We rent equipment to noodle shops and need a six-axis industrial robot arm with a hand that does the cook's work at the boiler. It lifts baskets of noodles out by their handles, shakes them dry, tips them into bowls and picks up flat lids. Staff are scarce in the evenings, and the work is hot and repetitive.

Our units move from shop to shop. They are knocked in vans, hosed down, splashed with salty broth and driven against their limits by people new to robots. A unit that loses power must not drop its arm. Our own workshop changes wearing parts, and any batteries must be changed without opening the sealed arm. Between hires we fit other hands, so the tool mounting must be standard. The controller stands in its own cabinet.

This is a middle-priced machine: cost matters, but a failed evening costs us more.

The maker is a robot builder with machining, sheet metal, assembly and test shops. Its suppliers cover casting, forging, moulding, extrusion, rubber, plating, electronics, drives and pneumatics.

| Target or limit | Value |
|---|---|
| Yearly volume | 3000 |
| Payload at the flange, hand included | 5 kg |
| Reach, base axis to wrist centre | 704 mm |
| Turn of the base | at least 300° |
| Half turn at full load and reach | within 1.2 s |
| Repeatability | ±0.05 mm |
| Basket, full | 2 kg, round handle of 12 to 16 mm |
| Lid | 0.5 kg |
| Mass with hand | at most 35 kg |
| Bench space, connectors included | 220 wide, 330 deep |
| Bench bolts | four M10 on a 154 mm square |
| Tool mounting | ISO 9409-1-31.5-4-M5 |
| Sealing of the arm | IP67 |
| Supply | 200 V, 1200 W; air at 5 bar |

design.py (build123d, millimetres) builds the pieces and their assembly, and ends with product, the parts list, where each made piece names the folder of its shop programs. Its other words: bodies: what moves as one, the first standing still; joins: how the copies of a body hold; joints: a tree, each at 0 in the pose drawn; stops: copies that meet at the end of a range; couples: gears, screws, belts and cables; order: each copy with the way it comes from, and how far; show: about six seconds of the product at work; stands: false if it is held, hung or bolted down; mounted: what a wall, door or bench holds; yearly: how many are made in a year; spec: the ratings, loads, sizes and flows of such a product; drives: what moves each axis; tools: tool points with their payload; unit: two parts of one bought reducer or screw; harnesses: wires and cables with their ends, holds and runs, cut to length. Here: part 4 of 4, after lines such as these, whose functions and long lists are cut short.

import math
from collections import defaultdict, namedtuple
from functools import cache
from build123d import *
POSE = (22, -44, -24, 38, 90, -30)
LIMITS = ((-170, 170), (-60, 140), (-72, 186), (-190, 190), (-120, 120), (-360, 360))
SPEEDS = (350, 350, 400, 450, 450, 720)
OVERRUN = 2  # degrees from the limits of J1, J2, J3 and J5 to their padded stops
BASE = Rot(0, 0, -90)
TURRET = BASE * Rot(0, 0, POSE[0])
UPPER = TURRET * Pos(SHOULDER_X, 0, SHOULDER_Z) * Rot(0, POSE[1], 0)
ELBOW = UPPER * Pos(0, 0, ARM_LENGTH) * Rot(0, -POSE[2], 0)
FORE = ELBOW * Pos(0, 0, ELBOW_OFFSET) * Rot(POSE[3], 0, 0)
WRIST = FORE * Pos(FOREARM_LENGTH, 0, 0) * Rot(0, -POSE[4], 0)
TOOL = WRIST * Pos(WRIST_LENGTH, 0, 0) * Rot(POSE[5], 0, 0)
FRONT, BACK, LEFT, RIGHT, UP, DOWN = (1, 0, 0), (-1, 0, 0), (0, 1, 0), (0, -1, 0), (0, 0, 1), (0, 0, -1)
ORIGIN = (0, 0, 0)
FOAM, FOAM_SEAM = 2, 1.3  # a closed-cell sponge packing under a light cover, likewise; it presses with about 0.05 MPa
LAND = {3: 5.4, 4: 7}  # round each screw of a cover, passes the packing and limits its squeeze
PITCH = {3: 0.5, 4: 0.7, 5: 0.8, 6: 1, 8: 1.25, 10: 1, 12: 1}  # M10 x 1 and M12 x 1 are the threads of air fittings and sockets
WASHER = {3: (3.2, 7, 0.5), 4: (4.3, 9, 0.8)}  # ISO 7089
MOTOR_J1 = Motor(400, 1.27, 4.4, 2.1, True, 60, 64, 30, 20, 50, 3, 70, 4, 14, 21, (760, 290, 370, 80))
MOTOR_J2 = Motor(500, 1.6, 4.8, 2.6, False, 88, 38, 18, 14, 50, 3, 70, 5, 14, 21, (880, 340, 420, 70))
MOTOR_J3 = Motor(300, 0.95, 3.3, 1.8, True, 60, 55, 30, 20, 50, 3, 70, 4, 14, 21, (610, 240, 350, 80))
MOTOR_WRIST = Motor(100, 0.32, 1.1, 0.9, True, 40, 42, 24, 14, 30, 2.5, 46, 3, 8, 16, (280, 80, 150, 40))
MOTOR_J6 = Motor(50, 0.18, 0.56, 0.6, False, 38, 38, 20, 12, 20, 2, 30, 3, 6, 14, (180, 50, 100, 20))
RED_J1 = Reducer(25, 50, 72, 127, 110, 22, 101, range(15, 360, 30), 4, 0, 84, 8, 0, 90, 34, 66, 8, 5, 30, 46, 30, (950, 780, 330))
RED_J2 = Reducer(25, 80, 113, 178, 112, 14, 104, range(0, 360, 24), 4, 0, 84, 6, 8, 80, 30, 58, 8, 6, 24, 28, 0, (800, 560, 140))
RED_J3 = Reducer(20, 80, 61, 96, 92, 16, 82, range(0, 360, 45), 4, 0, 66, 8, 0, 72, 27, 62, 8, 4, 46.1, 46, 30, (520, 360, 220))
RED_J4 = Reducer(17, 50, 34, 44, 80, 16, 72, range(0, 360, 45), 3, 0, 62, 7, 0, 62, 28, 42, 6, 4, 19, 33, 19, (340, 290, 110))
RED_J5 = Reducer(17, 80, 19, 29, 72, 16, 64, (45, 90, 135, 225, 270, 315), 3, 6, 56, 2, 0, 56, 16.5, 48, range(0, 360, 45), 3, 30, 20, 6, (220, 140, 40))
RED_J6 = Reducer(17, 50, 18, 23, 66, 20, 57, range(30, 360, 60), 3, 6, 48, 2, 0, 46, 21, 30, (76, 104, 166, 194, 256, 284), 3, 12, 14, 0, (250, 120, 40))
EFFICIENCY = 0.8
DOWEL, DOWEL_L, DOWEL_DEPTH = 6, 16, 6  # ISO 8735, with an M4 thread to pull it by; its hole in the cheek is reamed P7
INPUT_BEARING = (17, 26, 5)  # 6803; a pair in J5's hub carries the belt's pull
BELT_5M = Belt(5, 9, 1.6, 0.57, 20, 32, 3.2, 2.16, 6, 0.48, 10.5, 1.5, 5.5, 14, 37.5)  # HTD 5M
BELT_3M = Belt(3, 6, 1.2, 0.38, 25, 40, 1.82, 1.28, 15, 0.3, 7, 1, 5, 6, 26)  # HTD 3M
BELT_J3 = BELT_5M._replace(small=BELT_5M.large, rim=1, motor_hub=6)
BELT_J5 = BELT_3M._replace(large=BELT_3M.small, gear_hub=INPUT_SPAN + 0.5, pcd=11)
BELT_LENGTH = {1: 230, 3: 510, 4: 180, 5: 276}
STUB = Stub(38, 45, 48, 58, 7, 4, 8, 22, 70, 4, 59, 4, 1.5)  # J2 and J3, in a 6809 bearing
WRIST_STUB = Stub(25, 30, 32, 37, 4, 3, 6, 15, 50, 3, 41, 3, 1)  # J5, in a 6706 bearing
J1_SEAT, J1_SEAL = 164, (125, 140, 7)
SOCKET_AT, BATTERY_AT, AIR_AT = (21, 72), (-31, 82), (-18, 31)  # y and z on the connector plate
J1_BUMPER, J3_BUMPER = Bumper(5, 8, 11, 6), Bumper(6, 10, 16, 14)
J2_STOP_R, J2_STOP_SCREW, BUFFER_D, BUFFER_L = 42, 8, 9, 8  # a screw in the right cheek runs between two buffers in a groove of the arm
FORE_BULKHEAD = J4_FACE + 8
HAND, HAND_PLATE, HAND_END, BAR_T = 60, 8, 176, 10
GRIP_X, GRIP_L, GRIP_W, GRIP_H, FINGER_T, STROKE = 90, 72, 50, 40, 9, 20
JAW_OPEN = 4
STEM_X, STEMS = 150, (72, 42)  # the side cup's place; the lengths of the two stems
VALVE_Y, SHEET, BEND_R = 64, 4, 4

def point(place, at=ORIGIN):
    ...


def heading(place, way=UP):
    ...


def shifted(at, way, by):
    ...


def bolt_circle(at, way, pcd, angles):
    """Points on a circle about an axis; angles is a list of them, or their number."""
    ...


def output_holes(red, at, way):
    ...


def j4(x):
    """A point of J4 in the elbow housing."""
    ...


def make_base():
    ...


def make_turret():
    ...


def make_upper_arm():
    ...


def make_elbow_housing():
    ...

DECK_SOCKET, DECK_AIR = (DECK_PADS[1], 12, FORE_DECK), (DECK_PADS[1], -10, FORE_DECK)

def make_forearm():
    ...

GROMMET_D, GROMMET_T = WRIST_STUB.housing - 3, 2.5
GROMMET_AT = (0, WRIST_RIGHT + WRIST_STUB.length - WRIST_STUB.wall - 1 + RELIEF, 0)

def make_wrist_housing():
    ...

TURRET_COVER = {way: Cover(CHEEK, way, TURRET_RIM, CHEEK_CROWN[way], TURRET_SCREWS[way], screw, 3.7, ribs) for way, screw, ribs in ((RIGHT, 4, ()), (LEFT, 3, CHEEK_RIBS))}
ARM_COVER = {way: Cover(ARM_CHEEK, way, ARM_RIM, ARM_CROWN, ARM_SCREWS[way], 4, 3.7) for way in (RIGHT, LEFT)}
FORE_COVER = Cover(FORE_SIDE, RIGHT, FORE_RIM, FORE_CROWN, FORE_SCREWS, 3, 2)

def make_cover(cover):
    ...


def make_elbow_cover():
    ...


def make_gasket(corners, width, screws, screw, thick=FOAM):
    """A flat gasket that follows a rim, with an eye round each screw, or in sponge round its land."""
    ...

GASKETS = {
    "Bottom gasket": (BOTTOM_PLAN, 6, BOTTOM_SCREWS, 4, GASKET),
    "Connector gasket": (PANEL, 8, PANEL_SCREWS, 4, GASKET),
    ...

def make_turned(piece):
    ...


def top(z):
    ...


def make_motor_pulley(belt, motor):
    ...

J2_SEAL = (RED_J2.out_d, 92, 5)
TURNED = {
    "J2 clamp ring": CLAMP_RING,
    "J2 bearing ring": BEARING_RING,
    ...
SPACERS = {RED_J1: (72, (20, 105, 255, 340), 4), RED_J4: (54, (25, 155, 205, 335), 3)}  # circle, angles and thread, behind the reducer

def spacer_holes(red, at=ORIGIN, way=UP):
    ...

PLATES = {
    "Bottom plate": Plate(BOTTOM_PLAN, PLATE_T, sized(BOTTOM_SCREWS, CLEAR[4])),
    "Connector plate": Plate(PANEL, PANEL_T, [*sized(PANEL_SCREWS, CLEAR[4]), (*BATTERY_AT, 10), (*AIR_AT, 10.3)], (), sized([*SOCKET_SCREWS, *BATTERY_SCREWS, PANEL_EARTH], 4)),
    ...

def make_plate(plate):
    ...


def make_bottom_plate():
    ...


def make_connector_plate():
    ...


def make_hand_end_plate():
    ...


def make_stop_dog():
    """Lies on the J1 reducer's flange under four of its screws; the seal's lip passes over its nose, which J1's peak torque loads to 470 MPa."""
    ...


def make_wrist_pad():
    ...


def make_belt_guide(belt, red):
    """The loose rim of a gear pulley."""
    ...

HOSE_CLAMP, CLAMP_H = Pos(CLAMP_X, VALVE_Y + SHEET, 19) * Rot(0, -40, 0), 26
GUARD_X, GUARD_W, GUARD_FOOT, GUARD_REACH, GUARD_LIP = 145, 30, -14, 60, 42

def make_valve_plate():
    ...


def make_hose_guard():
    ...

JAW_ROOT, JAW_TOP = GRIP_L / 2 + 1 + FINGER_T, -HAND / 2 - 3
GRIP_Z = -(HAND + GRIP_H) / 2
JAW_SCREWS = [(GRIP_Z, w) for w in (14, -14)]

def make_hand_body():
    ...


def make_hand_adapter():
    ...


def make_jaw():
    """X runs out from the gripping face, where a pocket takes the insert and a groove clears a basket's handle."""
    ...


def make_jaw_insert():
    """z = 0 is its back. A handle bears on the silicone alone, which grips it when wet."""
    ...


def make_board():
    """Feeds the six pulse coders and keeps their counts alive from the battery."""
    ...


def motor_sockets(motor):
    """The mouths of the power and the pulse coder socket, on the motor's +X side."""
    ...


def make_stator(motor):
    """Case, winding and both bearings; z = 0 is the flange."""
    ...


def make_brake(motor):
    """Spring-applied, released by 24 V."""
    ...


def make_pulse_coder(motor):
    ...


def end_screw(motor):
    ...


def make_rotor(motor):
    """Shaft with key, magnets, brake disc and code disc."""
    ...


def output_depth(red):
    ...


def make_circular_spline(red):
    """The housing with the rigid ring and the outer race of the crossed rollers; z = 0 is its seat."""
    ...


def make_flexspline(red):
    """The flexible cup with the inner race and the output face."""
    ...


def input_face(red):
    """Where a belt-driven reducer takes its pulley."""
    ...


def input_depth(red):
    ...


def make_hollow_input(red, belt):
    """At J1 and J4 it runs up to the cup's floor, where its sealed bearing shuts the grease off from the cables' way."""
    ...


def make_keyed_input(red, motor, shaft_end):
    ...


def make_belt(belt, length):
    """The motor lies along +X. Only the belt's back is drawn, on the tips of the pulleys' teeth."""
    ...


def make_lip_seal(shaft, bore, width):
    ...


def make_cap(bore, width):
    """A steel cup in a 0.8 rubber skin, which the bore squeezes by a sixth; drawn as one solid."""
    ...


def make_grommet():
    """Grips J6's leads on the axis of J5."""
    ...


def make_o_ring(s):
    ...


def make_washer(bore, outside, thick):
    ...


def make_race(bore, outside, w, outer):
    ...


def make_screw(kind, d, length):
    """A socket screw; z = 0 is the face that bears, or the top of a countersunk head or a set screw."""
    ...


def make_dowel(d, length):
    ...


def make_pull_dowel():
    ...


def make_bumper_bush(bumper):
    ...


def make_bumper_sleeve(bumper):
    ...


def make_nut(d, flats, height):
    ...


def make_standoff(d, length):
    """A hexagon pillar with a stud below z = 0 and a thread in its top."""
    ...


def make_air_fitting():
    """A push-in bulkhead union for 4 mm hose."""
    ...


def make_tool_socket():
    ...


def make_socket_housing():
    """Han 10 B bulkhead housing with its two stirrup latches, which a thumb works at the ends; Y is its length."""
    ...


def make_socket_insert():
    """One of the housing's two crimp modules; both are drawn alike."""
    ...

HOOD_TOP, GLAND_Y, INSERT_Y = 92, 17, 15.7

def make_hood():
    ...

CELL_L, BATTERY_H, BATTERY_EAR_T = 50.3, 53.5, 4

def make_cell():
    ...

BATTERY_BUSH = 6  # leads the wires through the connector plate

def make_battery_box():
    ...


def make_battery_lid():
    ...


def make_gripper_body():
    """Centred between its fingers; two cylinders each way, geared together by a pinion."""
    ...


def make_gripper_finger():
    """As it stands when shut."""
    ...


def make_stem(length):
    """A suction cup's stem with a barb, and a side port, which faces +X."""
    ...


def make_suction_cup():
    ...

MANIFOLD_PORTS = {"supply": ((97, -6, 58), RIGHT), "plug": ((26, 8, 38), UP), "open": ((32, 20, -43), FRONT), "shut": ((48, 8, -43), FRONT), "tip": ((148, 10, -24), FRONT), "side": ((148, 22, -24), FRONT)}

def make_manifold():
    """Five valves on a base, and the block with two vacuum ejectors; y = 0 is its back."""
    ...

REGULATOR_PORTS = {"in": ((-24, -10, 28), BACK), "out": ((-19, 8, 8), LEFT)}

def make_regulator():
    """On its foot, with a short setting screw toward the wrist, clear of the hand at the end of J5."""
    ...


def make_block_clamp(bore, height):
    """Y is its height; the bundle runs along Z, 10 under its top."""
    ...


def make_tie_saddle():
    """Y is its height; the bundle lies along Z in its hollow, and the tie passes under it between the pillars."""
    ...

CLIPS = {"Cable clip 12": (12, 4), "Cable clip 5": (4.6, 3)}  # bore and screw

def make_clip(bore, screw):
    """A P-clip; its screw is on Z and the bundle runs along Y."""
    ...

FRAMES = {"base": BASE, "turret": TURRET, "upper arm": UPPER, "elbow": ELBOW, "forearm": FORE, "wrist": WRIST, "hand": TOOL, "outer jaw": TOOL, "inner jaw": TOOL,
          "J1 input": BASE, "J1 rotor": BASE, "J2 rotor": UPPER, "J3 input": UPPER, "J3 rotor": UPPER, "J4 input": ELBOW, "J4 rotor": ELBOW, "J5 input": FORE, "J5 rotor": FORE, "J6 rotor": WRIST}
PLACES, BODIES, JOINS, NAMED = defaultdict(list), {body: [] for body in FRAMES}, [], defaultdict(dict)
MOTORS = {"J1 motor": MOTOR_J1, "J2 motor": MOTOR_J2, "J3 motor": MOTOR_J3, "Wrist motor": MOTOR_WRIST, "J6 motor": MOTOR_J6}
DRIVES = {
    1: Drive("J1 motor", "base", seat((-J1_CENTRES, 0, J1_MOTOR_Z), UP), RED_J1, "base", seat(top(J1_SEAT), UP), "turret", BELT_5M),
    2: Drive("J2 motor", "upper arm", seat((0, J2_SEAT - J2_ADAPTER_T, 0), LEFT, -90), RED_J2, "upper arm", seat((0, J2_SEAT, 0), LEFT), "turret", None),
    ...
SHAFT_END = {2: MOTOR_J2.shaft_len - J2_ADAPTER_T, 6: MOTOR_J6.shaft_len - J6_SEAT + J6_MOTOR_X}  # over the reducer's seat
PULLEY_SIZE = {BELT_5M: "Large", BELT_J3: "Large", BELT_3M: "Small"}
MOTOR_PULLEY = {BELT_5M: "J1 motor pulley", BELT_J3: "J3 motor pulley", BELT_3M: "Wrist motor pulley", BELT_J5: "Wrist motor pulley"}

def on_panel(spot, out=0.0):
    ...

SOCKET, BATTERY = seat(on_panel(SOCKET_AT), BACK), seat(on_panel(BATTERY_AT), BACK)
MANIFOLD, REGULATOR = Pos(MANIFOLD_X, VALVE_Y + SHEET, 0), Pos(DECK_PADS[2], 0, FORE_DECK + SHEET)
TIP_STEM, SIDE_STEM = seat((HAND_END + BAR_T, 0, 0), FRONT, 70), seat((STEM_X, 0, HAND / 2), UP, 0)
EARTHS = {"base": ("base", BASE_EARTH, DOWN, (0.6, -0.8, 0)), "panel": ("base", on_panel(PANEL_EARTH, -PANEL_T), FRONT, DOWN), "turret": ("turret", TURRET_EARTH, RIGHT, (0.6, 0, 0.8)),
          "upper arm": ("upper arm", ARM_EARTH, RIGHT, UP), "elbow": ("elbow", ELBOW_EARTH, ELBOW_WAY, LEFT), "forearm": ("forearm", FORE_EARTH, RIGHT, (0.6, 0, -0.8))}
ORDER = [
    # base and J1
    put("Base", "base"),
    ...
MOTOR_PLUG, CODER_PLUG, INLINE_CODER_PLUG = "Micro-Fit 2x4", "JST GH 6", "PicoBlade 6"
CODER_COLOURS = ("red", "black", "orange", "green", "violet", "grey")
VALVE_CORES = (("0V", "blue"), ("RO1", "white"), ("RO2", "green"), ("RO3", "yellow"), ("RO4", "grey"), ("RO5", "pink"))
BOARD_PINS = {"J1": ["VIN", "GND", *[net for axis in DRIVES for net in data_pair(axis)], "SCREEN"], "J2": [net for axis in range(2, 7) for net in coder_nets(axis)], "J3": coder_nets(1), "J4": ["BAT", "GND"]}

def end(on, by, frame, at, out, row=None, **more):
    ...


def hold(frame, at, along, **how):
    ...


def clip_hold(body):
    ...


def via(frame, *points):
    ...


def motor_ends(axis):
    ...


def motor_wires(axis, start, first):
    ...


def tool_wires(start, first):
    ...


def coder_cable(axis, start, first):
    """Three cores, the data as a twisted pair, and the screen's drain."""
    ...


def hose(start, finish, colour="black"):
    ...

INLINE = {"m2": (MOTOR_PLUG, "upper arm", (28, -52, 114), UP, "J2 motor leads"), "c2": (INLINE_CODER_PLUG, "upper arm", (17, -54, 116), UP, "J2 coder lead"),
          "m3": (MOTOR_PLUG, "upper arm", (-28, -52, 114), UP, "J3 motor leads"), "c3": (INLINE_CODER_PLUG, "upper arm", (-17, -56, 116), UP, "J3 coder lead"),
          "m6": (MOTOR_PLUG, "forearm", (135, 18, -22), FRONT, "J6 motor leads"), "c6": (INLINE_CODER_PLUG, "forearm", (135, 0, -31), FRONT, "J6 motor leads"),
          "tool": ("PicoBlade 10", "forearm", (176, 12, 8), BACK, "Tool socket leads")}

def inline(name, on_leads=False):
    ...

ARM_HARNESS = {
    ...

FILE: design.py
    "runs": [
        ["power", 78, "inlet"],
        ["power", 60, "panel earth"],
        ["signal", 73, "inlet"],
        ["inlet", 105, *via(BASE, (-16, 45, 56), (-8, 42, 22)), "base earth"],
        ["inlet", 162, *via(BASE, (-12, 46, 66), (25, 34, 48), (44, 8, 66)), "feed"],
        ["inlet", 112, *via(BASE, (-18, 42, 50), (-3, 26, 38)), "base fork"],
        ["air in", 172, *via(BASE, (-55, -42, 32), (-8, -30, 26), (3, 4, 34)), "base fork"],
        ["base fork", 45, *via(BASE, (2, 7, 46)), "m1"],
        ["base fork", 104, *via(BASE, (8, 11, 46), (28, 4, 52), (34, 0, 84)), "board"],
        ["base fork", 24, "base tie"],
        ["base tie", 335, *via(BASE, (0, 3, 125), (0, 0, 195)), *via(TURRET, (-3, -14, 224), (-5, -58, 222), (2, -87, 230)), "turret clip"],
        ["turret clip", 85, *via(TURRET, (24, -96, 278), (4, -92, 286)), "turret earth"],
        ["turret clip", 322, *via(TURRET, (50, -102, 298), (70, -94, 324)), *via(UPPER, (0, -70, 0), (0, -50, 12), (0, -35, 45), (0, -38, 78), (0, -52, 106), (0, -70, 134)), "arm clip"],
        *[["arm clip", 132, *via(UPPER, (8 * hand, -80, 188), (28 * hand, -82, 186), (30 * hand, -74, 150)), f"{kind}{axis}"] for axis, hand in ((2, 1), (3, -1)) for kind in "mc"],
        ["arm clip", 65, *via(UPPER, (-4, -78, 188), (-18, -75, 192)), "upper arm earth"],
        ["arm clip", 258, *via(UPPER, (0, -88, 255), (0, -80, 290)), *via(ELBOW, (6, -50, 0), (0, -14, -14)), "elbow tie"],
        ["elbow tie", 120, *via(ELBOW, (-60, -14, -6), (-42, -42, 10), (-25, -44, 28)), "m4"],
        ["elbow tie", 115, *via(ELBOW, (-66, -12, -6), (-62, -38, 12), (-50, -38, 31)), "c4"],
        ["elbow tie", 55, "elbow earth"],
        ["elbow tie", 380, *via(ELBOW, (-70, 0, 4), (-74, 0, 42), (-48, 0, 72), j4(20), j4(FORE_BULKHEAD)), "forearm tie"],
        ["forearm tie", 38, "tool"],
        ["forearm tie", 53, "air out"],
        ["forearm tie", 62, "m5"],
        ["forearm tie", 76, "c5"],
        ["forearm tie", 62, *via(FORE, (165, 9, -11)), "m6"],
        ["forearm tie", 74, *via(FORE, (164, 0, -15)), "c6"],
        ["forearm tie", 65, "forearm earth"],
    ],
    "wires": [
        *[wire for axis in DRIVES for wire in motor_wires(axis, "power", 6 * axis - 5)],
        *[["PE", f"power.PE{k}", f"{name} earth.1", "AWG16 green-yellow flex PTFE 600 V"] for k, name in enumerate(list(EARTHS)[:2], 1)],  # the frame's leading contacts
        *[["PE", f"power.{k}", f"{name} earth.1", "AWG20 green-yellow flex PTFE 600 V"] for k, name in enumerate(list(EARTHS)[2:], 37)],
        *tool_wires("signal", len(BOARD_PINS["J1"]) + 1),
    ],
    "cables": [{"kind": "7x2x0.13 screened twisted pair PTFE cable", "d": 4.8, "from": "signal", "to": "feed",
                "cores": [[net, str(k), str(k), {"VIN": "red", "GND": "black", "SCREEN": "grey"}.get(net, CODER_COLOURS[4 - k % 2]), 0.4 if k < 3 else 0.01] for k, net in enumerate(BOARD_PINS["J1"], 1)]},
               *[coder_cable(axis, "board", 6 * axis - 11) for axis in range(2, 7)], hose("air in", "air out")],
}
HOSE_LENGTHS = {"open": (195, 160), "shut": (175, 185), "tip": (62, 135), "side": (62, 150)}  # from the valve to the clamp, and on the hand
HAND_HOSES = {
    "name": "Hand hoses",
    "ends": {
        **{f"{port} valve": end("Valve manifold-1", "fitting", FORE * MANIFOLD, *MANIFOLD_PORTS[port]) for port in HOSE_LENGTHS},
        **{port: end("Gripper body-1", "fitting", TOOL, (GRIP_X + x, GRIP_W / 2 + 12, GRIP_Z + 14), UP) for port, x in (("open", 16), ("shut", -16))},
        "tip": end("Long stem-1", "fitting", TOOL * TIP_STEM, (18, 0, STEMS[0] - 20), FRONT),
        "side": end("Short stem-1", "fitting", TOOL * SIDE_STEM, (18, 0, STEMS[1] - 20), FRONT),
    },
    "holds": {"clamp": hold(FORE * HOSE_CLAMP, (0, CLAMP_H - 10, 0), UP, by="Hose clamp-1"),
              "guard tie": hold(TOOL, (GUARD_X + GUARD_W / 2, HAND / 2 + SHEET + GUARD_LIP + 5, GUARD_REACH), (1, 0, -4), tie="Hose guard-1")},
    "runs": [
        *[[f"{port} valve", length, "clamp"] for port, (length, _) in HOSE_LENGTHS.items()],
        {"via": ["clamp", 630, *via(FORE, (200, 90, 65), (120, 88, 95), (65, 96, 165), (110, 96, 225), (200, 92, 225)), "guard tie"], "cover": "ties"},
        *[["guard tie", length, port] for port, (_, length) in HOSE_LENGTHS.items()],
    ],
    "cables": [hose(f"{port} valve", port, "red") for port in HOSE_LENGTHS],
}


def lead(name, ends, way, after=None, **conductors):
    """A harness of one run."""
    first, second = ends
    return {"name": name, **({"after": after} if after else {}), "ends": ends, "runs": [[first, *way, second]], **conductors}


def unit_leads(axis, plug, way, after):
    """The leads that a motor or its pulse coder comes with."""
    ends = {"unit": {**motor_ends(axis)[plug], "by": "lead", "pitch": 1.5}, plug: inline(plug, True)}
    conductors = {"wires": motor_wires(axis, "unit", 1)} if INLINE[plug][0] == MOTOR_PLUG else {"cables": [coder_cable(axis, "unit", 1)]}
    return lead(INLINE[plug][-1], ends, way, after, **conductors)


WRIST_LEADS = {
    "name": "J6 motor leads", "after": "J5 belt-1",
    "ends": {"unit": end(NAMED[6]["brake"], "lead", WRIST, (0, -motor_sockets(MOTOR_J6)[0][0], 0), RIGHT, UP, pitch=0.3), "m6": inline("m6", True), "c6": inline("c6", True)},
    "holds": {"grommet": hold(WRIST, shifted(GROMMET_AT, LEFT, GROMMET_T / 2), RIGHT, by="Wrist grommet-1"), "bay clip": clip_hold("forearm")},
    "runs": [["unit", 3.5, "grommet"],
             {"via": ["grommet", 180, *via(FORE, (316, -37, -2), (294, -46, -10), (255, -44, -21), (220, -38, -26)), "bay clip"], "cover": "sleeve"},
             ["bay clip", 110, *via(FORE, (122, -30, -22), (106, -6, -22)), "m6"], ["bay clip", 92, *via(FORE, (128, -36, -25), (114, -18, -28)), "c6"]],
    "wires": motor_wires(6, "unit", 1),
    "cables": [coder_cable(6, "unit", 7)],
}

HARNESSES = [
    ARM_HARNESS,
    unit_leads(2, "m2", [98, *via(UPPER, (8, -16, 64), (24, -42, 74))], "J2 clamp ring-1"),
    unit_leads(2, "c2", [106, *via(UPPER, (6, -25, 48), (14, -38, 78))], "J2 clamp ring-1"),
    unit_leads(3, "m3", [112, *via(UPPER, (-8, -4, 74), (-24, -38, 70))], "J3 belt-1"),
    unit_leads(3, "c3", [82, *via(UPPER, (-2, -31, 83), (-16, -52, 85))], "J3 belt-1"),
    WRIST_LEADS,
    lead("J1 coder", {"board": {"board": "Coder board-1", "ref": "J3"}, "c1": motor_ends(1)["c1"]}, [155, *via(BASE, (55, 6, 55), (25, 2, 19))], "J5 belt-1", cables=[coder_cable(1, "board", 1)]),
    lead("Battery", {"box": end("Battery box-1", "lead", BASE * BATTERY, top(-BATTERY_BUSH), DOWN, FRONT, pitch=2), "board": {"board": "Coder board-1", "ref": "J4"}},
         [200, *via(BASE, (-85, -34, 82), (-60, -42, 82), (10, -42, 78), (48, -20, 78))], "J5 belt-1", wires=[["BAT", "box.1", "board.1", "AWG26 red", 0.01], ["GND", "box.2", "board.2", "AWG26 black", 0.01]]),
    lead("Tool socket leads", {"socket": end("Tool socket-1", "lead", FORE, shifted(DECK_SOCKET, DOWN, 7), DOWN, LEFT, pitch=0.8), "tool": inline("tool", True)}, [44], "J5 belt-1", wires=tool_wires("socket", 1)),
    lead("Air supply", {"union": end("Air union-1", "fitting", BASE, on_panel(AIR_AT, 14), BACK), "main": {"by": "open", "at": point(BASE, (-240, -20, 4)), "out": heading(BASE, FRONT)}},
         [126], cables=[hose("union", "main")]),
    lead("Air feed", {"union": end("Air union-2", "fitting", FORE, shifted(DECK_AIR, UP, 14), UP), "regulator": end("Regulator-1", "fitting", FORE * REGULATOR, *REGULATOR_PORTS["in"])},
         [35], cables=[hose("union", "regulator")]),
    lead("Valve air", {"regulator": end("Regulator-1", "fitting", FORE * REGULATOR, *REGULATOR_PORTS["out"]), "valves": end("Valve manifold-1", "fitting", FORE * MANIFOLD, *MANIFOLD_PORTS["supply"])},
         [55], cables=[hose("regulator", "valves", "red")]),
    lead("Valve cable", {"socket": end("Tool socket-1", "M12 12", FORE, shifted(DECK_SOCKET, UP, 12), UP, exit=heading(FORE, BACK)), "valves": end("Valve manifold-1", "lead", FORE * MANIFOLD, *MANIFOLD_PORTS["plug"])},
         [105], cables=[{"kind": "6x0.14 cable", "d": 4.2, "from": "socket", "to": "valves", "cores": [[net, str(k), str(k), colour, 0.1] for k, (net, colour) in enumerate(VALVE_CORES, 1)]}]),
    HAND_HOSES,
    *[lead(f"{name} cable", {"gland": end("Cable hood-1", "lead", BASE * SOCKET, (0, y, HOOD_TOP), UP), "cabinet": {"by": "open", "at": point(BASE, at), "out": heading(BASE, out)}},
           [length], cables=[{"kind": f"black {name.lower()} cable to the cabinet", "d": d, "from": "gland", "to": "cabinet", "amps": amps}])
      for name, y, d, amps, length, at, out in (("Motor", -GLAND_Y, 12, 2.6, 185, (-355, 24, 10), (0.8, 0, 0.6)), ("Signal", GLAND_Y, 10, 0.4, 130, (-305, 50, 7), (0.8, -0.36, 0.48)))],
]

# ================================================================ pieces
YELLOW, GREY = "#e9c318 paint", "#3a3b3f paint"
CAST, DIE_CAST, BAR, SHEET_ALU, STEEL_SHEET, STAINLESS, ACETAL = "aluminium A356", "aluminium A380", "aluminium 6061-T6", "aluminium 5052-H32", "steel DC01", "stainless steel 304", "acetal (POM)"
SPONGE, HARD_STAINLESS = "foam", "stainless steel 420"  # the foam is closed-cell NBR, self-adhesive on one side
SCREW_STANDARD = {"Cap": "ISO4762", "Cover": "ISO4762", "Button": "ISO7380", "Countersunk": "ISO10642", "Set": "ISO4026"}  # a cover screw is a cap screw in A4 stainless
SEALS = {"J1 seal": J1_SEAL, "J2 seal": J2_SEAL, "J3 seal": (RED_J3.out_d, RED_J3.od, 5), "J4 seal": (RED_J4.out_d, RED_J4.od, 5),
         "Support seal": (STUB.land, STUB.housing, STUB.seal), "Wrist seal": (WRIST_STUB.land, WRIST_STUB.housing, WRIST_STUB.seal)}


def made(material, finish, *names):
    return {name: {"folder": name.lower().replace(" ", "_"), "material": material, "finish": finish} for name in names}


def bought(name, material, finish, grams=None, threads=()):
    return {"bought": name, "material": material, "finish": finish, **({"grams": grams} if grams else {}), **({"threads": list(threads)} if threads else {})}


def threads(points, way, d, depth, male=False):
    return [{"male": male, "d": d, "pitch": PITCH[d], "from": at, "to": shifted(at, way, depth)} for at in points]


def motor_pieces(name, m):
    """The round motors of J2 and J6 close their reducers' grease rooms."""
    title = f"AC servo motor 200 V {m.watts} W, {m.rated} N m, {'to 6100 rpm, ' if m is MOTOR_WRIST else ''}frame {m.size}, with {'' if m.square else 'shaft oil seal, '}24 V brake and absolute pulse coder"
    return {f"{name} stator": bought(title, "steel", "black paint", m.grams[0], threads(bolt_circle(ORIGIN, UP, m.pcd, 4), DOWN, m.screw, 8)),
            f"{name} rotor": bought(title, "steel", "steel", m.grams[1], [] if m.square else threads([top(m.shaft_len)], DOWN, end_screw(m), 9)),
            f"{name} brake": bought(title, "steel", "dark grey paint", m.grams[2]),
            f"{name} pulse coder": bought(title, "PBT-GF30", "#c0281e plastic", m.grams[3])}


def reducer_pieces(axis, d):
    r, face = d.red, input_face(d.red)
    title = f"strain wave reducer unit size {r.size}, {r.ratio}:1, {r.od} x {r.length + r.back}, with sealed crossed roller bearing{' and sealed input bearings' if d.belt in PULLEY_SIZE else ''}"
    return {f"J{axis} circular spline": bought(title, "steel", "blackened steel", r.grams[0], threads(spacer_holes(r, top(-r.back)), UP, SPACERS[r][2], 8) if r in SPACERS else []),
            f"J{axis} flexspline": bought(title, "steel", "steel", r.grams[1], threads(output_holes(r, top(r.length), UP), DOWN, r.out_screw, output_depth(r))),
            f"J{axis} wave generator": bought(title, "steel", "steel", r.grams[2], threads(bolt_circle(point(face), UP, d.belt.pcd, 4), heading(face, DOWN), 3, input_depth(r)) if d.belt else [])}


CONNECTOR, GRIPPER = "heavy-duty connector Han-Modular 10 B, 42 power and 25 signal contacts, with gasket and hood", "wide parallel gripper: a twin air cylinder for each finger, bore 16, stroke 2 x 20"
BATTERY_CASE = "battery case for four AA cells, 6 V, with lid, gaskets and leads"
PIECES = {
    **made(CAST, GREY, "Base"),
    **made(CAST, YELLOW, "Turret", "Upper arm", "Elbow housing", "Forearm", "Wrist housing"),
    **made(DIE_CAST, YELLOW, "Right turret cover", "Left turret cover", "Right arm cover", "Left arm cover", "Elbow cover", "Forearm cover"),
    **made("rubber NBR", "black rubber", *list(GASKETS)[:2], "Wrist pad"),
    **made(SPONGE, "#c9ad3c rubber", *list(GASKETS)[2:]),
    **made(BAR, YELLOW, "J2 clamp ring", "J2 bearing ring"),
    **made(BAR, "aluminium", "J2 motor adapter", "Large gear pulley", "Small gear pulley", *MOTOR_PULLEY.values(), "Hose drum", "Hand adapter"),
    **made("aluminium 7075-T6", "aluminium", "Hollow stub", "Wrist stub", "J5 input pulley"),
    **made("steel C45", "blackened steel", "J2 pilot hub", "J3 pilot hub", "J5 pilot hub"),
    **made(HARD_STAINLESS, "stainless steel", "J1 seal ring"),
    **made("wear steel 450 HB", "blackened steel", "Stop dog"),
    **made("silicone", "white rubber", "Jaw insert"),
    **made(BAR, "black anodised aluminium", "Hand end plate"),
    **made(BAR, "black paint", "J6 motor adapter"),
    **made("aluminium 6063-T6", "aluminium", "Hand body"),
    **made(SHEET_ALU, "aluminium", "J1 motor plate", "J3 motor plate", "J4 motor plate", "J5 motor plate", "Valve plate", "Hose guard"),
    **made(SHEET_ALU, YELLOW, "Hatch plate"),
    **made(STEEL_SHEET, GREY, "Bottom plate", "Connector plate"),
    **made(STAINLESS, "stainless steel", "Large belt guide", "Small belt guide"),
    **made("steel C45", "nickel", "Tool flange"),
    **made(ACETAL, "white plastic", "Jaw"),
    **made(ACETAL, "#ee6c9c plastic", "Peg sleeve"),
    **made(ACETAL, "black plastic", "Peg cap", "J1 cable tube", "J4 cable tube"),
    **made("FR4", "green", "Coder board"),
    **{piece: entry for name, motor in MOTORS.items() for piece, entry in motor_pieces(name, motor).items()},
    **{piece: entry for axis, drive in DRIVES.items() for piece, entry in reducer_pieces(axis, drive).items()},
    **{f"J{axis} belt": bought(f"toothed belt HTD {length}-{DRIVES[axis].belt.pitch}M-{DRIVES[axis].belt.width}", "rubber CR", "black rubber") for axis, length in BELT_LENGTH.items()},
    **{name: bought("lip seal {} x {} x {} NBR".format(*sizes), "rubber NBR", "black rubber") for name, sizes in SEALS.items()},
    **{f"{name} bearing {ring} ring": bought(f"ball bearing {size}", "steel", "steel", grams) for name, size, grams in (("Support", "6809-2RS", 20), ("Wrist", "6706-2RS C3", 4), ("Input", "6803-2RS C3", 4)) for ring in ("inner", "outer")},
    **{name: {"bought": f"{SCREW_STANDARD[name.split()[0]]} {name.split()[2]}", "finish": "stainless steel" if name.startswith("Cover") else "blackened steel"} for name in PLACES if " screw " in name},
    **{f"Pillar M{d}x{length}": bought(f"hexagon spacer M{d} x {length}, male and female", "steel", "zinc steel", None, threads([ORIGIN], DOWN, d, 6, True) + threads([top(length)], DOWN, d, 7))
       for d, length in ((3, 8), (3, 18), (4, 20), (4, 30), (4, 40))},
    "Pull dowel": bought(f"dowel pin with internal thread ISO 8735, {DOWEL} m6 x {DOWEL_L}", "steel", "steel"),
    "Dowel 5x10": {"bought": "ISO2338 5x10"},
    "Nut M4": {"bought": "ISO4032 M4", "finish": "blackened steel"},
    **{f"Washer M{d}": {"bought": f"ISO7089 M{d}"} for d in WASHER},
    "Sealing washer M3": bought(f"self-adhesive sponge washer {LAND[3]} x 10 x {FOAM}", SPONGE, "black rubber"),
    "Spacer ring": bought(f"spacer ring 3.2 x 5 x {FOAM_SEAM}", "stainless steel", "stainless steel"),
    "Button screw M4x6": {"bought": "ISO7380 M4x6", "finish": "stainless steel"},
    **{f"J{axis} bumper": bought(f"urethane bumper sleeve {b.bush} x {b.d}, 90 Shore A", "polyurethane rubber", "black rubber") for axis, b in ((1, J1_BUMPER), (3, J3_BUMPER))},
    **{f"J{axis} bumper bush": bought(f"spacer bush for M{b.screw}, {b.bush} x {b.length}", "steel", "zinc steel") for axis, b in ((1, J1_BUMPER), (3, J3_BUMPER))},
    "J2 buffer": bought(f"urethane buffer {BUFFER_D} x {BUFFER_L}, 90 Shore A", "polyurethane rubber", "black rubber"),
    "Wrist grommet": bought(f"slit cable grommet for a {GROMMET_D} bore", "rubber NBR", "black rubber"),
    **{f"{name} O-ring": {"bought": f"ORING {s.land}x{s.cord}"} for name, s in (("Support", STUB), ("Wrist", WRIST_STUB))},
    "Cell": {"bought": "CELL AA"},
    "Turret cap": bought("end cap seal 80 x 7 NBR", "rubber NBR", "grey rubber", 25),
    "Forearm cap": bought("end cap seal 52 x 6 NBR", "rubber NBR", YELLOW, 10),
    "Socket housing": bought(CONNECTOR, "aluminium", "grey paint", 110),
    "Socket insert": bought(CONNECTOR, "PC", "grey plastic", 35),
    "Cable hood": bought(CONNECTOR, "aluminium", "dark grey paint", 220),
    "Battery box": bought(BATTERY_CASE, "ABS", "black plastic", 35, threads([top(BATTERY_H)], DOWN, 4, 10)),
    "Battery lid": bought(BATTERY_CASE, "ABS", "black plastic", 8),
    "Air union": bought("push-in bulkhead union M10 x 1 with seal, for 4 mm hose", "brass", "nickel", 12, threads([ORIGIN], DOWN, 10, 7, True)),
    "Union nut": bought("lock nut M10 x 1, 14 across flats", "brass", "nickel", None, threads([ORIGIN], UP, 10, 4)),
    "Tool socket": bought("M12 panel socket, 12 pins, with seal and leads", "brass", "nickel", 14, threads([ORIGIN], DOWN, 12, 7, True)),
    "Gripper body": bought(GRIPPER, "aluminium", "aluminium", 380),
    "Gripper finger": bought(GRIPPER, "aluminium", "dark grey anodised aluminium", 100, threads([(JAW_ROOT, w, z) for z, w in JAW_SCREWS], BACK, 5, FINGER_T)),
    "Long stem": bought(f"suction cup stem M10 x 1, {STEMS[0]} long, with side port", "steel", "blackened steel", 45, threads([ORIGIN], DOWN, 10, 8, True)),
    "Short stem": bought(f"suction cup stem M10 x 1, {STEMS[1]} long, with side port", "steel", "blackened steel", 35, threads([ORIGIN], DOWN, 10, 8, True)),
    "Suction cup": bought("flat suction cup 36", "silicone", "black rubber", 5),
    "Valve manifold": bought("manifold of five solenoid valves 24 V 0.4 W with two vacuum ejectors, sealed to IP65", "aluminium", "aluminium", 520),
    "Regulator": bought("miniature air regulator, 7 bar, on a foot", "brass", "nickel", 70),
    **{name: bought(f"P-clip for a {bore} mm bundle", "PA6", "black plastic") for name, (bore, _) in CLIPS.items()},
    "Tie saddle": bought("cable tie saddle for a 10 mm bundle", "PA6", "black plastic", 4),
    "Hose clamp": bought("block clamp for a 10 mm bundle", "PP", "black plastic", 14),
}
LINKS, GRIPS = list(FRAMES)[:7], ("outer grip", "inner grip")
AXES = (UP, LEFT, RIGHT, FRONT, RIGHT, FRONT)
STOPS = {1: [["J1 bumper-1", "Stop dog-1"]] * 2, 2: [[f"J2 buffer-{k}", "Cap screw M8x16-1"] for k in (1, 2)], 3: [["J3 bumper-1", "Upper arm-1"]] * 2,
         5: [["J6 circular spline-1", f"Wrist pad-{k}"] for k in (1, 2)]}


def gear_ratio(axis):
    """Input turns for a turn of the joint; a housing that is the output gains one, and J2's motor rides on the moving link."""
    ratio = DRIVES[axis].red.ratio
    return {2: ratio, 3: ratio + 1, 5: ratio + 1}.get(axis, -ratio)


def rating(axis):
    """Rated and peak torque at the joint: the motor's through the gearing, or the reducer's limit if that is lower."""
    d = DRIVES[axis]
    gain = abs(gear_ratio(axis)) * (d.belt.large / d.belt.small if d.belt else 1) * EFFICIENCY
    return {"rated": min(int(MOTORS[d.motor].rated * gain), d.red.rated), "peak": min(int(MOTORS[d.motor].peak * gain), d.red.peak)}


def hinge(name, on, moves, at, axis):
    return {"name": name, "type": "hinge", "on": on, "moves": moves, "at": at, "axis": heading(FRAMES[LINKS[axis]], AXES[axis - 1])}


def go(seconds, *angles, grip=0):
    return {"move": {**{f"J{k + 1}": angle - POSE[k] for k, angle in enumerate(angles)}, **dict.fromkeys(GRIPS, grip)}, "seconds": seconds}


def copies(piece, shape):
    return [place * shape for place in PLACES[piece]]


if __name__ == "__main__":
    assembly = Compound(children=[
        *copies("Base", make_base()),  # Base
        *copies("Turret", make_turret()),  # Turret
        *copies("Upper arm", make_upper_arm()),  # Upper arm
        *copies("Elbow housing", make_elbow_housing()),  # Elbow housing
        *copies("Forearm", make_forearm()),  # Forearm
        *copies("Wrist housing", make_wrist_housing()),  # Wrist housing
        *copies("Right turret cover", make_cover(TURRET_COVER[RIGHT])),  # Right turret cover
        *copies("Left turret cover", make_cover(TURRET_COVER[LEFT])),  # Left turret cover
        *copies("Right arm cover", make_cover(ARM_COVER[RIGHT])),  # Right arm cover
        *copies("Left arm cover", make_cover(ARM_COVER[LEFT])),  # Left arm cover
        *copies("Elbow cover", make_elbow_cover()),  # Elbow cover
        *copies("Forearm cover", make_cover(FORE_COVER)),  # Forearm cover
        *copies("Bottom gasket", make_gasket(*GASKETS["Bottom gasket"])),  # Bottom gasket
        *copies("Connector gasket", make_gasket(*GASKETS["Connector gasket"])),  # Connector gasket
        *copies("Right turret gasket", make_gasket(*GASKETS["Right turret gasket"])),  # Right turret gasket
        *copies("Left turret gasket", make_gasket(*GASKETS["Left turret gasket"])),  # Left turret gasket
        *copies("Right arm gasket", make_gasket(*GASKETS["Right arm gasket"])),  # Right arm gasket
        *copies("Left arm gasket", make_gasket(*GASKETS["Left arm gasket"])),  # Left arm gasket
        *copies("Elbow gasket", make_gasket(*GASKETS["Elbow gasket"])),  # Elbow gasket
        *copies("Hatch gasket", make_gasket(*GASKETS["Hatch gasket"])),  # Hatch gasket
        *copies("Forearm gasket", make_gasket(*GASKETS["Forearm gasket"])),  # Forearm gasket
        *copies("J2 clamp ring", make_turned(TURNED["J2 clamp ring"])),  # J2 clamp ring
        *copies("J2 bearing ring", make_turned(TURNED["J2 bearing ring"])),  # J2 bearing ring
        *copies("J2 motor adapter", make_turned(TURNED["J2 motor adapter"])),  # J2 motor adapter
        *copies("Large gear pulley", make_turned(TURNED["Large gear pulley"])),  # Large gear pulley
        *copies("Small gear pulley", make_turned(TURNED["Small gear pulley"])),  # Small gear pulley
        *copies("J1 motor pulley", make_motor_pulley(BELT_5M, MOTOR_J1)),  # J1 motor pulley
        *copies("J3 motor pulley", make_motor_pulley(BELT_J3, MOTOR_J3)),  # J3 motor pulley
        *copies("Wrist motor pulley", make_motor_pulley(BELT_3M, MOTOR_WRIST)),  # Wrist motor pulley
        *copies("Hose drum", make_turned(TURNED["Hose drum"])),  # Hose drum
        *copies("Hand adapter", make_hand_adapter()),  # Hand adapter
        *copies("Hollow stub", make_turned(TURNED["Hollow stub"])),  # Hollow stub
        *copies("Wrist stub", make_turned(TURNED["Wrist stub"])),  # Wrist stub
        *copies("J5 input pulley", make_turned(TURNED["J5 input pulley"])),  # J5 input pulley
        *copies("J2 pilot hub", make_turned(TURNED["J2 pilot hub"])),  # J2 pilot hub
        *copies("J3 pilot hub", make_turned(TURNED["J3 pilot hub"])),  # J3 pilot hub
        *copies("J5 pilot hub", make_turned(TURNED["J5 pilot hub"])),  # J5 pilot hub
        *copies("J1 seal ring", make_turned(TURNED["J1 seal ring"])),  # J1 seal ring
        *copies("Stop dog", make_stop_dog()),  # Stop dog
        *copies("Wrist pad", make_wrist_pad()),  # Wrist pad
        *copies("Jaw insert", make_jaw_insert()),  # Jaw insert
        *copies("J6 motor adapter", make_turned(TURNED["J6 motor adapter"])),  # J6 motor adapter
        *copies("Hand end plate", make_hand_end_plate()),  # Hand end plate
        *copies("Hand body", make_hand_body()),  # Hand body
        *copies("J1 motor plate", make_plate(PLATES["J1 motor plate"])),  # J1 motor plate
        *copies("J3 motor plate", make_plate(PLATES["J3 motor plate"])),  # J3 motor plate
        *copies("J4 motor plate", make_plate(PLATES["J4 motor plate"])),  # J4 motor plate
        *copies("J5 motor plate", make_plate(PLATES["J5 motor plate"])),  # J5 motor plate
        *copies("Valve plate", make_valve_plate()),  # Valve plate
        *copies("Hose guard", make_hose_guard()),  # Hose guard
        *copies("Hatch plate", make_plate(PLATES["Hatch plate"])),  # Hatch plate
        *copies("Bottom plate", make_bottom_plate()),  # Bottom plate
        *copies("Connector plate", make_connector_plate()),  # Connector plate
        *copies("Large belt guide", make_belt_guide(BELT_5M, RED_J1)),  # Large belt guide
        *copies("Small belt guide", make_belt_guide(BELT_3M, RED_J4)),  # Small belt guide
        *copies("Tool flange", make_turned(TURNED["Tool flange"])),  # Tool flange
        *copies("Jaw", make_jaw()),  # Jaw
        *copies("Peg sleeve", make_turned(TURNED["Peg sleeve"])),  # Peg sleeve
        *copies("Peg cap", make_turned(TURNED["Peg cap"])),  # Peg cap
        *copies("J1 cable tube", make_turned(TURNED["J1 cable tube"])),  # J1 cable tube
        *copies("J4 cable tube", make_turned(TURNED["J4 cable tube"])),  # J4 cable tube
        *copies("Coder board", make_board()),  # Coder board
        *copies("J1 motor stator", make_stator(MOTOR_J1)),  # J1 motor stator
        *copies("J1 motor rotor", make_rotor(MOTOR_J1)),  # J1 motor rotor
        *copies("J1 motor brake", make_brake(MOTOR_J1)),  # J1 motor brake
        *copies("J1 motor pulse coder", make_pulse_coder(MOTOR_J1)),  # J1 motor pulse coder
        *copies("J2 motor stator", make_stator(MOTOR_J2)),  # J2 motor stator
        *copies("J2 motor rotor", make_rotor(MOTOR_J2)),  # J2 motor rotor
        *copies("J2 motor brake", make_brake(MOTOR_J2)),  # J2 motor brake
        *copies("J2 motor pulse coder", make_pulse_coder(MOTOR_J2)),  # J2 motor pulse coder
        *copies("J3 motor stator", make_stator(MOTOR_J3)),  # J3 motor stator
        *copies("J3 motor rotor", make_rotor(MOTOR_J3)),  # J3 motor rotor
        *copies("J3 motor brake", make_brake(MOTOR_J3)),  # J3 motor brake
        *copies("J3 motor pulse coder", make_pulse_coder(MOTOR_J3)),  # J3 motor pulse coder
        *copies("Wrist motor stator", make_stator(MOTOR_WRIST)),  # Wrist motor stator
        *copies("Wrist motor rotor", make_rotor(MOTOR_WRIST)),  # Wrist motor rotor
        *copies("Wrist motor brake", make_brake(MOTOR_WRIST)),  # Wrist motor brake
        *copies("Wrist motor pulse coder", make_pulse_coder(MOTOR_WRIST)),  # Wrist motor pulse coder
        *copies("J6 motor stator", make_stator(MOTOR_J6)),  # J6 motor stator
        *copies("J6 motor rotor", make_rotor(MOTOR_J6)),  # J6 motor rotor
        *copies("J6 motor brake", make_brake(MOTOR_J6)),  # J6 motor brake
        *copies("J6 motor pulse coder", make_pulse_coder(MOTOR_J6)),  # J6 motor pulse coder
        *copies("J1 circular spline", make_circular_spline(RED_J1)),  # J1 circular spline
        *copies("J1 flexspline", make_flexspline(RED_J1)),  # J1 flexspline
        *copies("J1 wave generator", make_hollow_input(RED_J1, BELT_5M)),  # J1 wave generator
        *copies("J2 circular spline", make_circular_spline(RED_J2)),  # J2 circular spline
        *copies("J2 flexspline", make_flexspline(RED_J2)),  # J2 flexspline
        *copies("J2 wave generator", make_keyed_input(RED_J2, MOTOR_J2, SHAFT_END[2])),  # J2 wave generator
        *copies("J3 circular spline", make_circular_spline(RED_J3)),  # J3 circular spline
        *copies("J3 flexspline", make_flexspline(RED_J3)),  # J3 flexspline
        *copies("J3 wave generator", make_hollow_input(RED_J3, BELT_5M)),  # J3 wave generator
        *copies("J4 circular spline", make_circular_spline(RED_J4)),  # J4 circular spline
        *copies("J4 flexspline", make_flexspline(RED_J4)),  # J4 flexspline
        *copies("J4 wave generator", make_hollow_input(RED_J4, BELT_3M)),  # J4 wave generator
        *copies("J5 circular spline", make_circular_spline(RED_J5)),  # J5 circular spline
        *copies("J5 flexspline", make_flexspline(RED_J5)),  # J5 flexspline
        *copies("J5 wave generator", make_hollow_input(RED_J5, BELT_J5)),  # J5 wave generator
        *copies("J6 circular spline", make_circular_spline(RED_J6)),  # J6 circular spline
        *copies("J6 flexspline", make_flexspline(RED_J6)),  # J6 flexspline
        *copies("J6 wave generator", make_keyed_input(RED_J6, MOTOR_J6, SHAFT_END[6])),  # J6 wave generator
        *copies("J1 belt", make_belt(BELT_5M, BELT_LENGTH[1])),  # J1 belt
        *copies("J3 belt", make_belt(BELT_J3, BELT_LENGTH[3])),  # J3 belt
        *copies("J4 belt", make_belt(BELT_3M, BELT_LENGTH[4])),  # J4 belt
        *copies("J5 belt", make_belt(BELT_J5, BELT_LENGTH[5])),  # J5 belt
        *copies("J1 seal", make_lip_seal(*SEALS["J1 seal"])),  # J1 seal
        *copies("J2 seal", make_lip_seal(*SEALS["J2 seal"])),  # J2 seal
        *copies("J3 seal", make_lip_seal(*SEALS["J3 seal"])),  # J3 seal
        *copies("J4 seal", make_lip_seal(*SEALS["J4 seal"])),  # J4 seal
        *copies("Support seal", make_lip_seal(*SEALS["Support seal"])),  # Support seal
        *copies("Wrist seal", make_lip_seal(*SEALS["Wrist seal"])),  # Wrist seal
        *copies("Support bearing inner ring", make_race(STUB.seat, STUB.housing, STUB.width, outer=False)),  # Support bearing inner ring
        *copies("Support bearing outer ring", make_race(STUB.seat, STUB.housing, STUB.width, outer=True)),  # Support bearing outer ring
        *copies("Wrist bearing inner ring", make_race(WRIST_STUB.seat, WRIST_STUB.housing, WRIST_STUB.width, outer=False)),  # Wrist bearing inner ring
        *copies("Wrist bearing outer ring", make_race(WRIST_STUB.seat, WRIST_STUB.housing, WRIST_STUB.width, outer=True)),  # Wrist bearing outer ring
        *copies("Input bearing inner ring", make_race(*INPUT_BEARING, outer=False)),  # Input bearing inner ring
        *copies("Input bearing outer ring", make_race(*INPUT_BEARING, outer=True)),  # Input bearing outer ring
        *copies("Cap screw M4x30", make_screw("Cap", 4, 30)),  # Cap screw M4x30
        *copies("Button screw M3x30", make_screw("Button", 3, 30)),  # Button screw M3x30
        *copies("Set screw M3x6", make_screw("Set", 3, 6)),  # Set screw M3x6
        *copies("Cap screw M4x12", make_screw("Cap", 4, 12)),  # Cap screw M4x12
        *copies("Cap screw M4x6", make_screw("Cap", 4, 6)),  # Cap screw M4x6
        *copies("Button screw M3x6", make_screw("Button", 3, 6)),  # Button screw M3x6
        *copies("Cap screw M4x10", make_screw("Cap", 4, 10)),  # Cap screw M4x10
        *copies("Cap screw M4x8", make_screw("Cap", 4, 8)),  # Cap screw M4x8
        *copies("Cap screw M5x16", make_screw("Cap", 5, 16)),  # Cap screw M5x16
        *copies("Set screw M4x4", make_screw("Set", 4, 4)),  # Set screw M4x4
        *copies("Countersunk screw M5x12", make_screw("Countersunk", 5, 12)),  # Countersunk screw M5x12
        *copies("Cap screw M4x40", make_screw("Cap", 4, 40)),  # Cap screw M4x40
        *copies("Cap screw M4x20", make_screw("Cap", 4, 20)),  # Cap screw M4x20
        *copies("Cap screw M6x20", make_screw("Cap", 6, 20)),  # Cap screw M6x20
        *copies("Button screw M4x12", make_screw("Button", 4, 12)),  # Button screw M4x12
        *copies("Cap screw M4x25", make_screw("Cap", 4, 25)),  # Cap screw M4x25
        *copies("Button screw M3x20", make_screw("Button", 3, 20)),  # Button screw M3x20
        *copies("Cap screw M3x22", make_screw("Cap", 3, 22)),  # Cap screw M3x22
        *copies("Cap screw M3x10", make_screw("Cap", 3, 10)),  # Cap screw M3x10
        *copies("Cap screw M3x8", make_screw("Cap", 3, 8)),  # Cap screw M3x8
        *copies("Cover screw M4x12", make_screw("Cap", 4, 12)),  # Cover screw M4x12
        *copies("Cover screw M3x10", make_screw("Cap", 3, 10)),  # Cover screw M3x10
        *copies("Cover screw M3x8", make_screw("Cap", 3, 8)),  # Cover screw M3x8
        *copies("Button screw M4x16", make_screw("Button", 4, 16)),  # Button screw M4x16
        *copies("Cap screw M4x16", make_screw("Cap", 4, 16)),  # Cap screw M4x16
        *copies("Countersunk screw M3x10", make_screw("Countersunk", 3, 10)),  # Countersunk screw M3x10
        *copies("Cap screw M3x25", make_screw("Cap", 3, 25)),  # Cap screw M3x25
        *copies("Button screw M3x8", make_screw("Button", 3, 8)),  # Button screw M3x8
        *copies("Countersunk screw M4x10", make_screw("Countersunk", 4, 10)),  # Countersunk screw M4x10
        *copies("Countersunk screw M4x20", make_screw("Countersunk", 4, 20)),  # Countersunk screw M4x20
        *copies("Cap screw M5x40", make_screw("Cap", 5, 40)),  # Cap screw M5x40
        *copies("Cap screw M5x20", make_screw("Cap", 5, 20)),  # Cap screw M5x20
        *copies("Cap screw M5x14", make_screw("Cap", 5, 14)),  # Cap screw M5x14
        *copies("Cap screw M5x60", make_screw("Cap", 5, 60)),  # Cap screw M5x60
        *copies("Cap screw M4x35", make_screw("Cap", 4, 35)),  # Cap screw M4x35
        *copies("Cap screw M3x16", make_screw("Cap", 3, 16)),  # Cap screw M3x16
        *copies("Cap screw M6x25", make_screw("Cap", 6, 25)),  # Cap screw M6x25
        *copies("Cap screw M8x16", make_screw("Cap", 8, 16)),  # Cap screw M8x16
        *copies("Button screw M3x10", make_screw("Button", 3, 10)),  # Button screw M3x10
        *copies("Button screw M3x25", make_screw("Button", 3, 25)),  # Button screw M3x25
        *copies("Button screw M4x6", make_screw("Button", 4, 6)),  # Button screw M4x6
        *copies("Set screw M5x5", make_screw("Set", 5, 5)),  # Set screw M5x5
        *copies("Pillar M3x8", make_standoff(3, 8)),  # Pillar M3x8
        *copies("Pillar M3x18", make_standoff(3, 18)),  # Pillar M3x18
        *copies("Pillar M4x20", make_standoff(4, 20)),  # Pillar M4x20
        *copies("Pillar M4x30", make_standoff(4, 30)),  # Pillar M4x30
        *copies("Pillar M4x40", make_standoff(4, 40)),  # Pillar M4x40
        *copies("Pull dowel", make_pull_dowel()),  # Pull dowel
        *copies("Dowel 5x10", make_dowel(5, 10)),  # Dowel 5x10
        *copies("Nut M4", make_nut(4, 7, 3.2)),  # Nut M4
        *copies("Washer M3", make_washer(*WASHER[3])),  # Washer M3
        *copies("Washer M4", make_washer(*WASHER[4])),  # Washer M4
        *copies("Sealing washer M3", make_washer(LAND[3], 10, FOAM)),  # Sealing washer M3
        *copies("Spacer ring", make_washer(3.2, 5, FOAM_SEAM)),  # Spacer ring
        *copies("J1 bumper", make_bumper_sleeve(J1_BUMPER)),  # J1 bumper
        *copies("J1 bumper bush", make_bumper_bush(J1_BUMPER)),  # J1 bumper bush
        *copies("J3 bumper", make_bumper_sleeve(J3_BUMPER)),  # J3 bumper
        *copies("J3 bumper bush", make_bumper_bush(J3_BUMPER)),  # J3 bumper bush
        *copies("J2 buffer", make_dowel(BUFFER_D, BUFFER_L)),  # J2 buffer
        *copies("Wrist grommet", make_grommet()),  # Wrist grommet
        *copies("Support O-ring", make_o_ring(STUB)),  # Support O-ring
        *copies("Wrist O-ring", make_o_ring(WRIST_STUB)),  # Wrist O-ring
        *copies("Cell", make_cell()),  # Cell
        *copies("Turret cap", make_cap(80, 7)),  # Turret cap
        *copies("Forearm cap", make_cap(52, 6)),  # Forearm cap
        *copies("Socket housing", make_socket_housing()),  # Socket housing
        *copies("Socket insert", make_socket_insert()),  # Socket insert
        *copies("Cable hood", make_hood()),  # Cable hood
        *copies("Battery box", make_battery_box()),  # Battery box
        *copies("Battery lid", make_battery_lid()),  # Battery lid
        *copies("Air union", make_air_fitting()),  # Air union
        *copies("Union nut", make_nut(10, 14, 4)),  # Union nut
        *copies("Tool socket", make_tool_socket()),  # Tool socket

        *copies("Gripper body", make_gripper_body()),  # Gripper body
        *copies("Gripper finger", make_gripper_finger()),  # Gripper finger
        *copies("Long stem", make_stem(STEMS[0])),  # Long stem
        *copies("Short stem", make_stem(STEMS[1])),  # Short stem
        *copies("Suction cup", make_suction_cup()),  # Suction cup
        *copies("Valve manifold", make_manifold()),  # Valve manifold
        *copies("Regulator", make_regulator()),  # Regulator
        *copies("Cable clip 12", make_clip(*CLIPS["Cable clip 12"])),  # Cable clip 12
        *copies("Cable clip 5", make_clip(*CLIPS["Cable clip 5"])),  # Cable clip 5
        *copies("Tie saddle", make_tie_saddle()),  # Tie saddle
        *copies("Hose clamp", make_block_clamp(9.5, CLAMP_H)),  # Hose clamp
    ])

product = {
    "name": "LR Mate 200iC six-axis robot with a noodle cook's hand",
    "yearly": 3000,
    "pieces": PIECES,
    "bodies": BODIES,
    "joins": JOINS,
    # The six ranges are the bare arm's, kept by the controller. With this hand it is set to keep J5 between -107 and 85, for jaws that face the forearm,
    # and J3 above -56, for a valve block that faces down. J4 and J6 turn more than once, and have no stops.
    "joints": [
        *[{**hinge(f"J{k}", LINKS[k - 1], LINKS[k], point(FRAMES[d.housed] * d.seat) if k in (1, 4) else point(FRAMES[LINKS[k]]), k), "range": [end - POSE[k - 1] for end in LIMITS[k - 1]]} for k, d in DRIVES.items()],
        *[hinge(f"J{k} input", d.body, f"J{k} input", point(FRAMES[d.housed] * d.seat), k) for k, d in DRIVES.items() if d.belt],
        *[hinge(f"J{k} rotor", d.body, f"J{k} rotor", point(FRAMES[d.body] * d.place), k) for k, d in DRIVES.items()],
        *[{"name": name, "type": "slide", "on": "hand", "moves": body, "at": point(TOOL, (GRIP_X, 0, GRIP_Z)), "axis": heading(TOOL, way), "range": [-JAW_OPEN, STROKE - JAW_OPEN]}
          for name, body, way in zip(GRIPS, ("outer jaw", "inner jaw"), (FRONT, BACK))],
    ],
    "stops": [
        *[{"joint": f"J{k}", "at": limit + over - POSE[k - 1], "between": pair} for k, pairs in STOPS.items() for limit, over, pair in zip(LIMITS[k - 1], (-OVERRUN, OVERRUN), pairs)],
        *[{"joint": name, "at": end, "between": [f"Gripper finger-{k}", "Gripper body-1"]} for k, name in enumerate(GRIPS, 1) for end in (-JAW_OPEN, STROKE - JAW_OPEN)],
    ],
    "couples": [
        *[{"follows": f"J{k} {'input' if d.belt else 'rotor'}", "drive": f"J{k}", "ratio": gear_ratio(k), "unit": True,
           "between": [f"J{k} wave generator-1", f"J{k} {'circular spline' if k in (3, 5) else 'flexspline'}-1"]} for k, d in DRIVES.items()],
        *[{"follows": f"J{k} rotor", "drive": f"J{k} input", "between": [NAMED[k]["motor pulley"], NAMED[k]["gear pulley"]], "belt": f"J{k} belt-1"} for k in BELT_LENGTH],
    ],
    "drives": [
        *[{"joint": f"J{k}", "by": [NAMED[k]["stator"], NAMED[k]["rotor"]], **rating(k), "speed": SPEEDS[k - 1], "brake": True} for k in DRIVES],
        # one valve works both fingers, and the gripper's own pinion keeps them in step; they are listed one by one
        *[{"joint": name, "by": ["Gripper body-1", f"Gripper finger-{k}"], "rated": 45, "peak": 60, "speed": 100} for k, name in enumerate(GRIPS, 1)],
    ],
    "tools": [{"on": "Tool flange-1", "at": point(TOOL), "payload_kg": 5}],
    "harnesses": HARNESSES,
    "order": ORDER,
    "show": [go(1.2, -80, 25, -5, 0, 30, 0, grip=14), go(0.3, -80, 25, -5, 0, 30, 0, grip=-1), go(0.7, -80, -25, -5, 0, -20, 0, grip=-1), go(0.3, -80, -20, -18, 0, -2, 0, grip=-1),
             go(0.3, -80, -25, -5, 0, -20, 0, grip=-1), go(1.2, 95, 15, -5, 0, 20, 0, grip=-1), go(0.8, 95, 20, 0, -70, 35, -60, grip=-1), go(1.2, *POSE)],
    "stands": False,
    "mounted": ["Base-1"],  # the four M10 screws belong to the bench, and are left out with it
    # The arm weighs 27 kg; hand, valve block and the cables' hood are estimated at 3 kg. IP67 holds for the arm, not for hand and valves.
    "spec": {"grams": 30000, "volts": 200, "watts": 1200, "ip": 67, "mates": [["Tool flange-1", "PCD 31.5"]],
             "flows": [{"of": "air", "bar": 5, "in": point(BASE, on_panel(AIR_AT, 10)), "out": point(FORE, shifted(DECK_AIR, UP, 10)), "bore": 2.5}]},
}
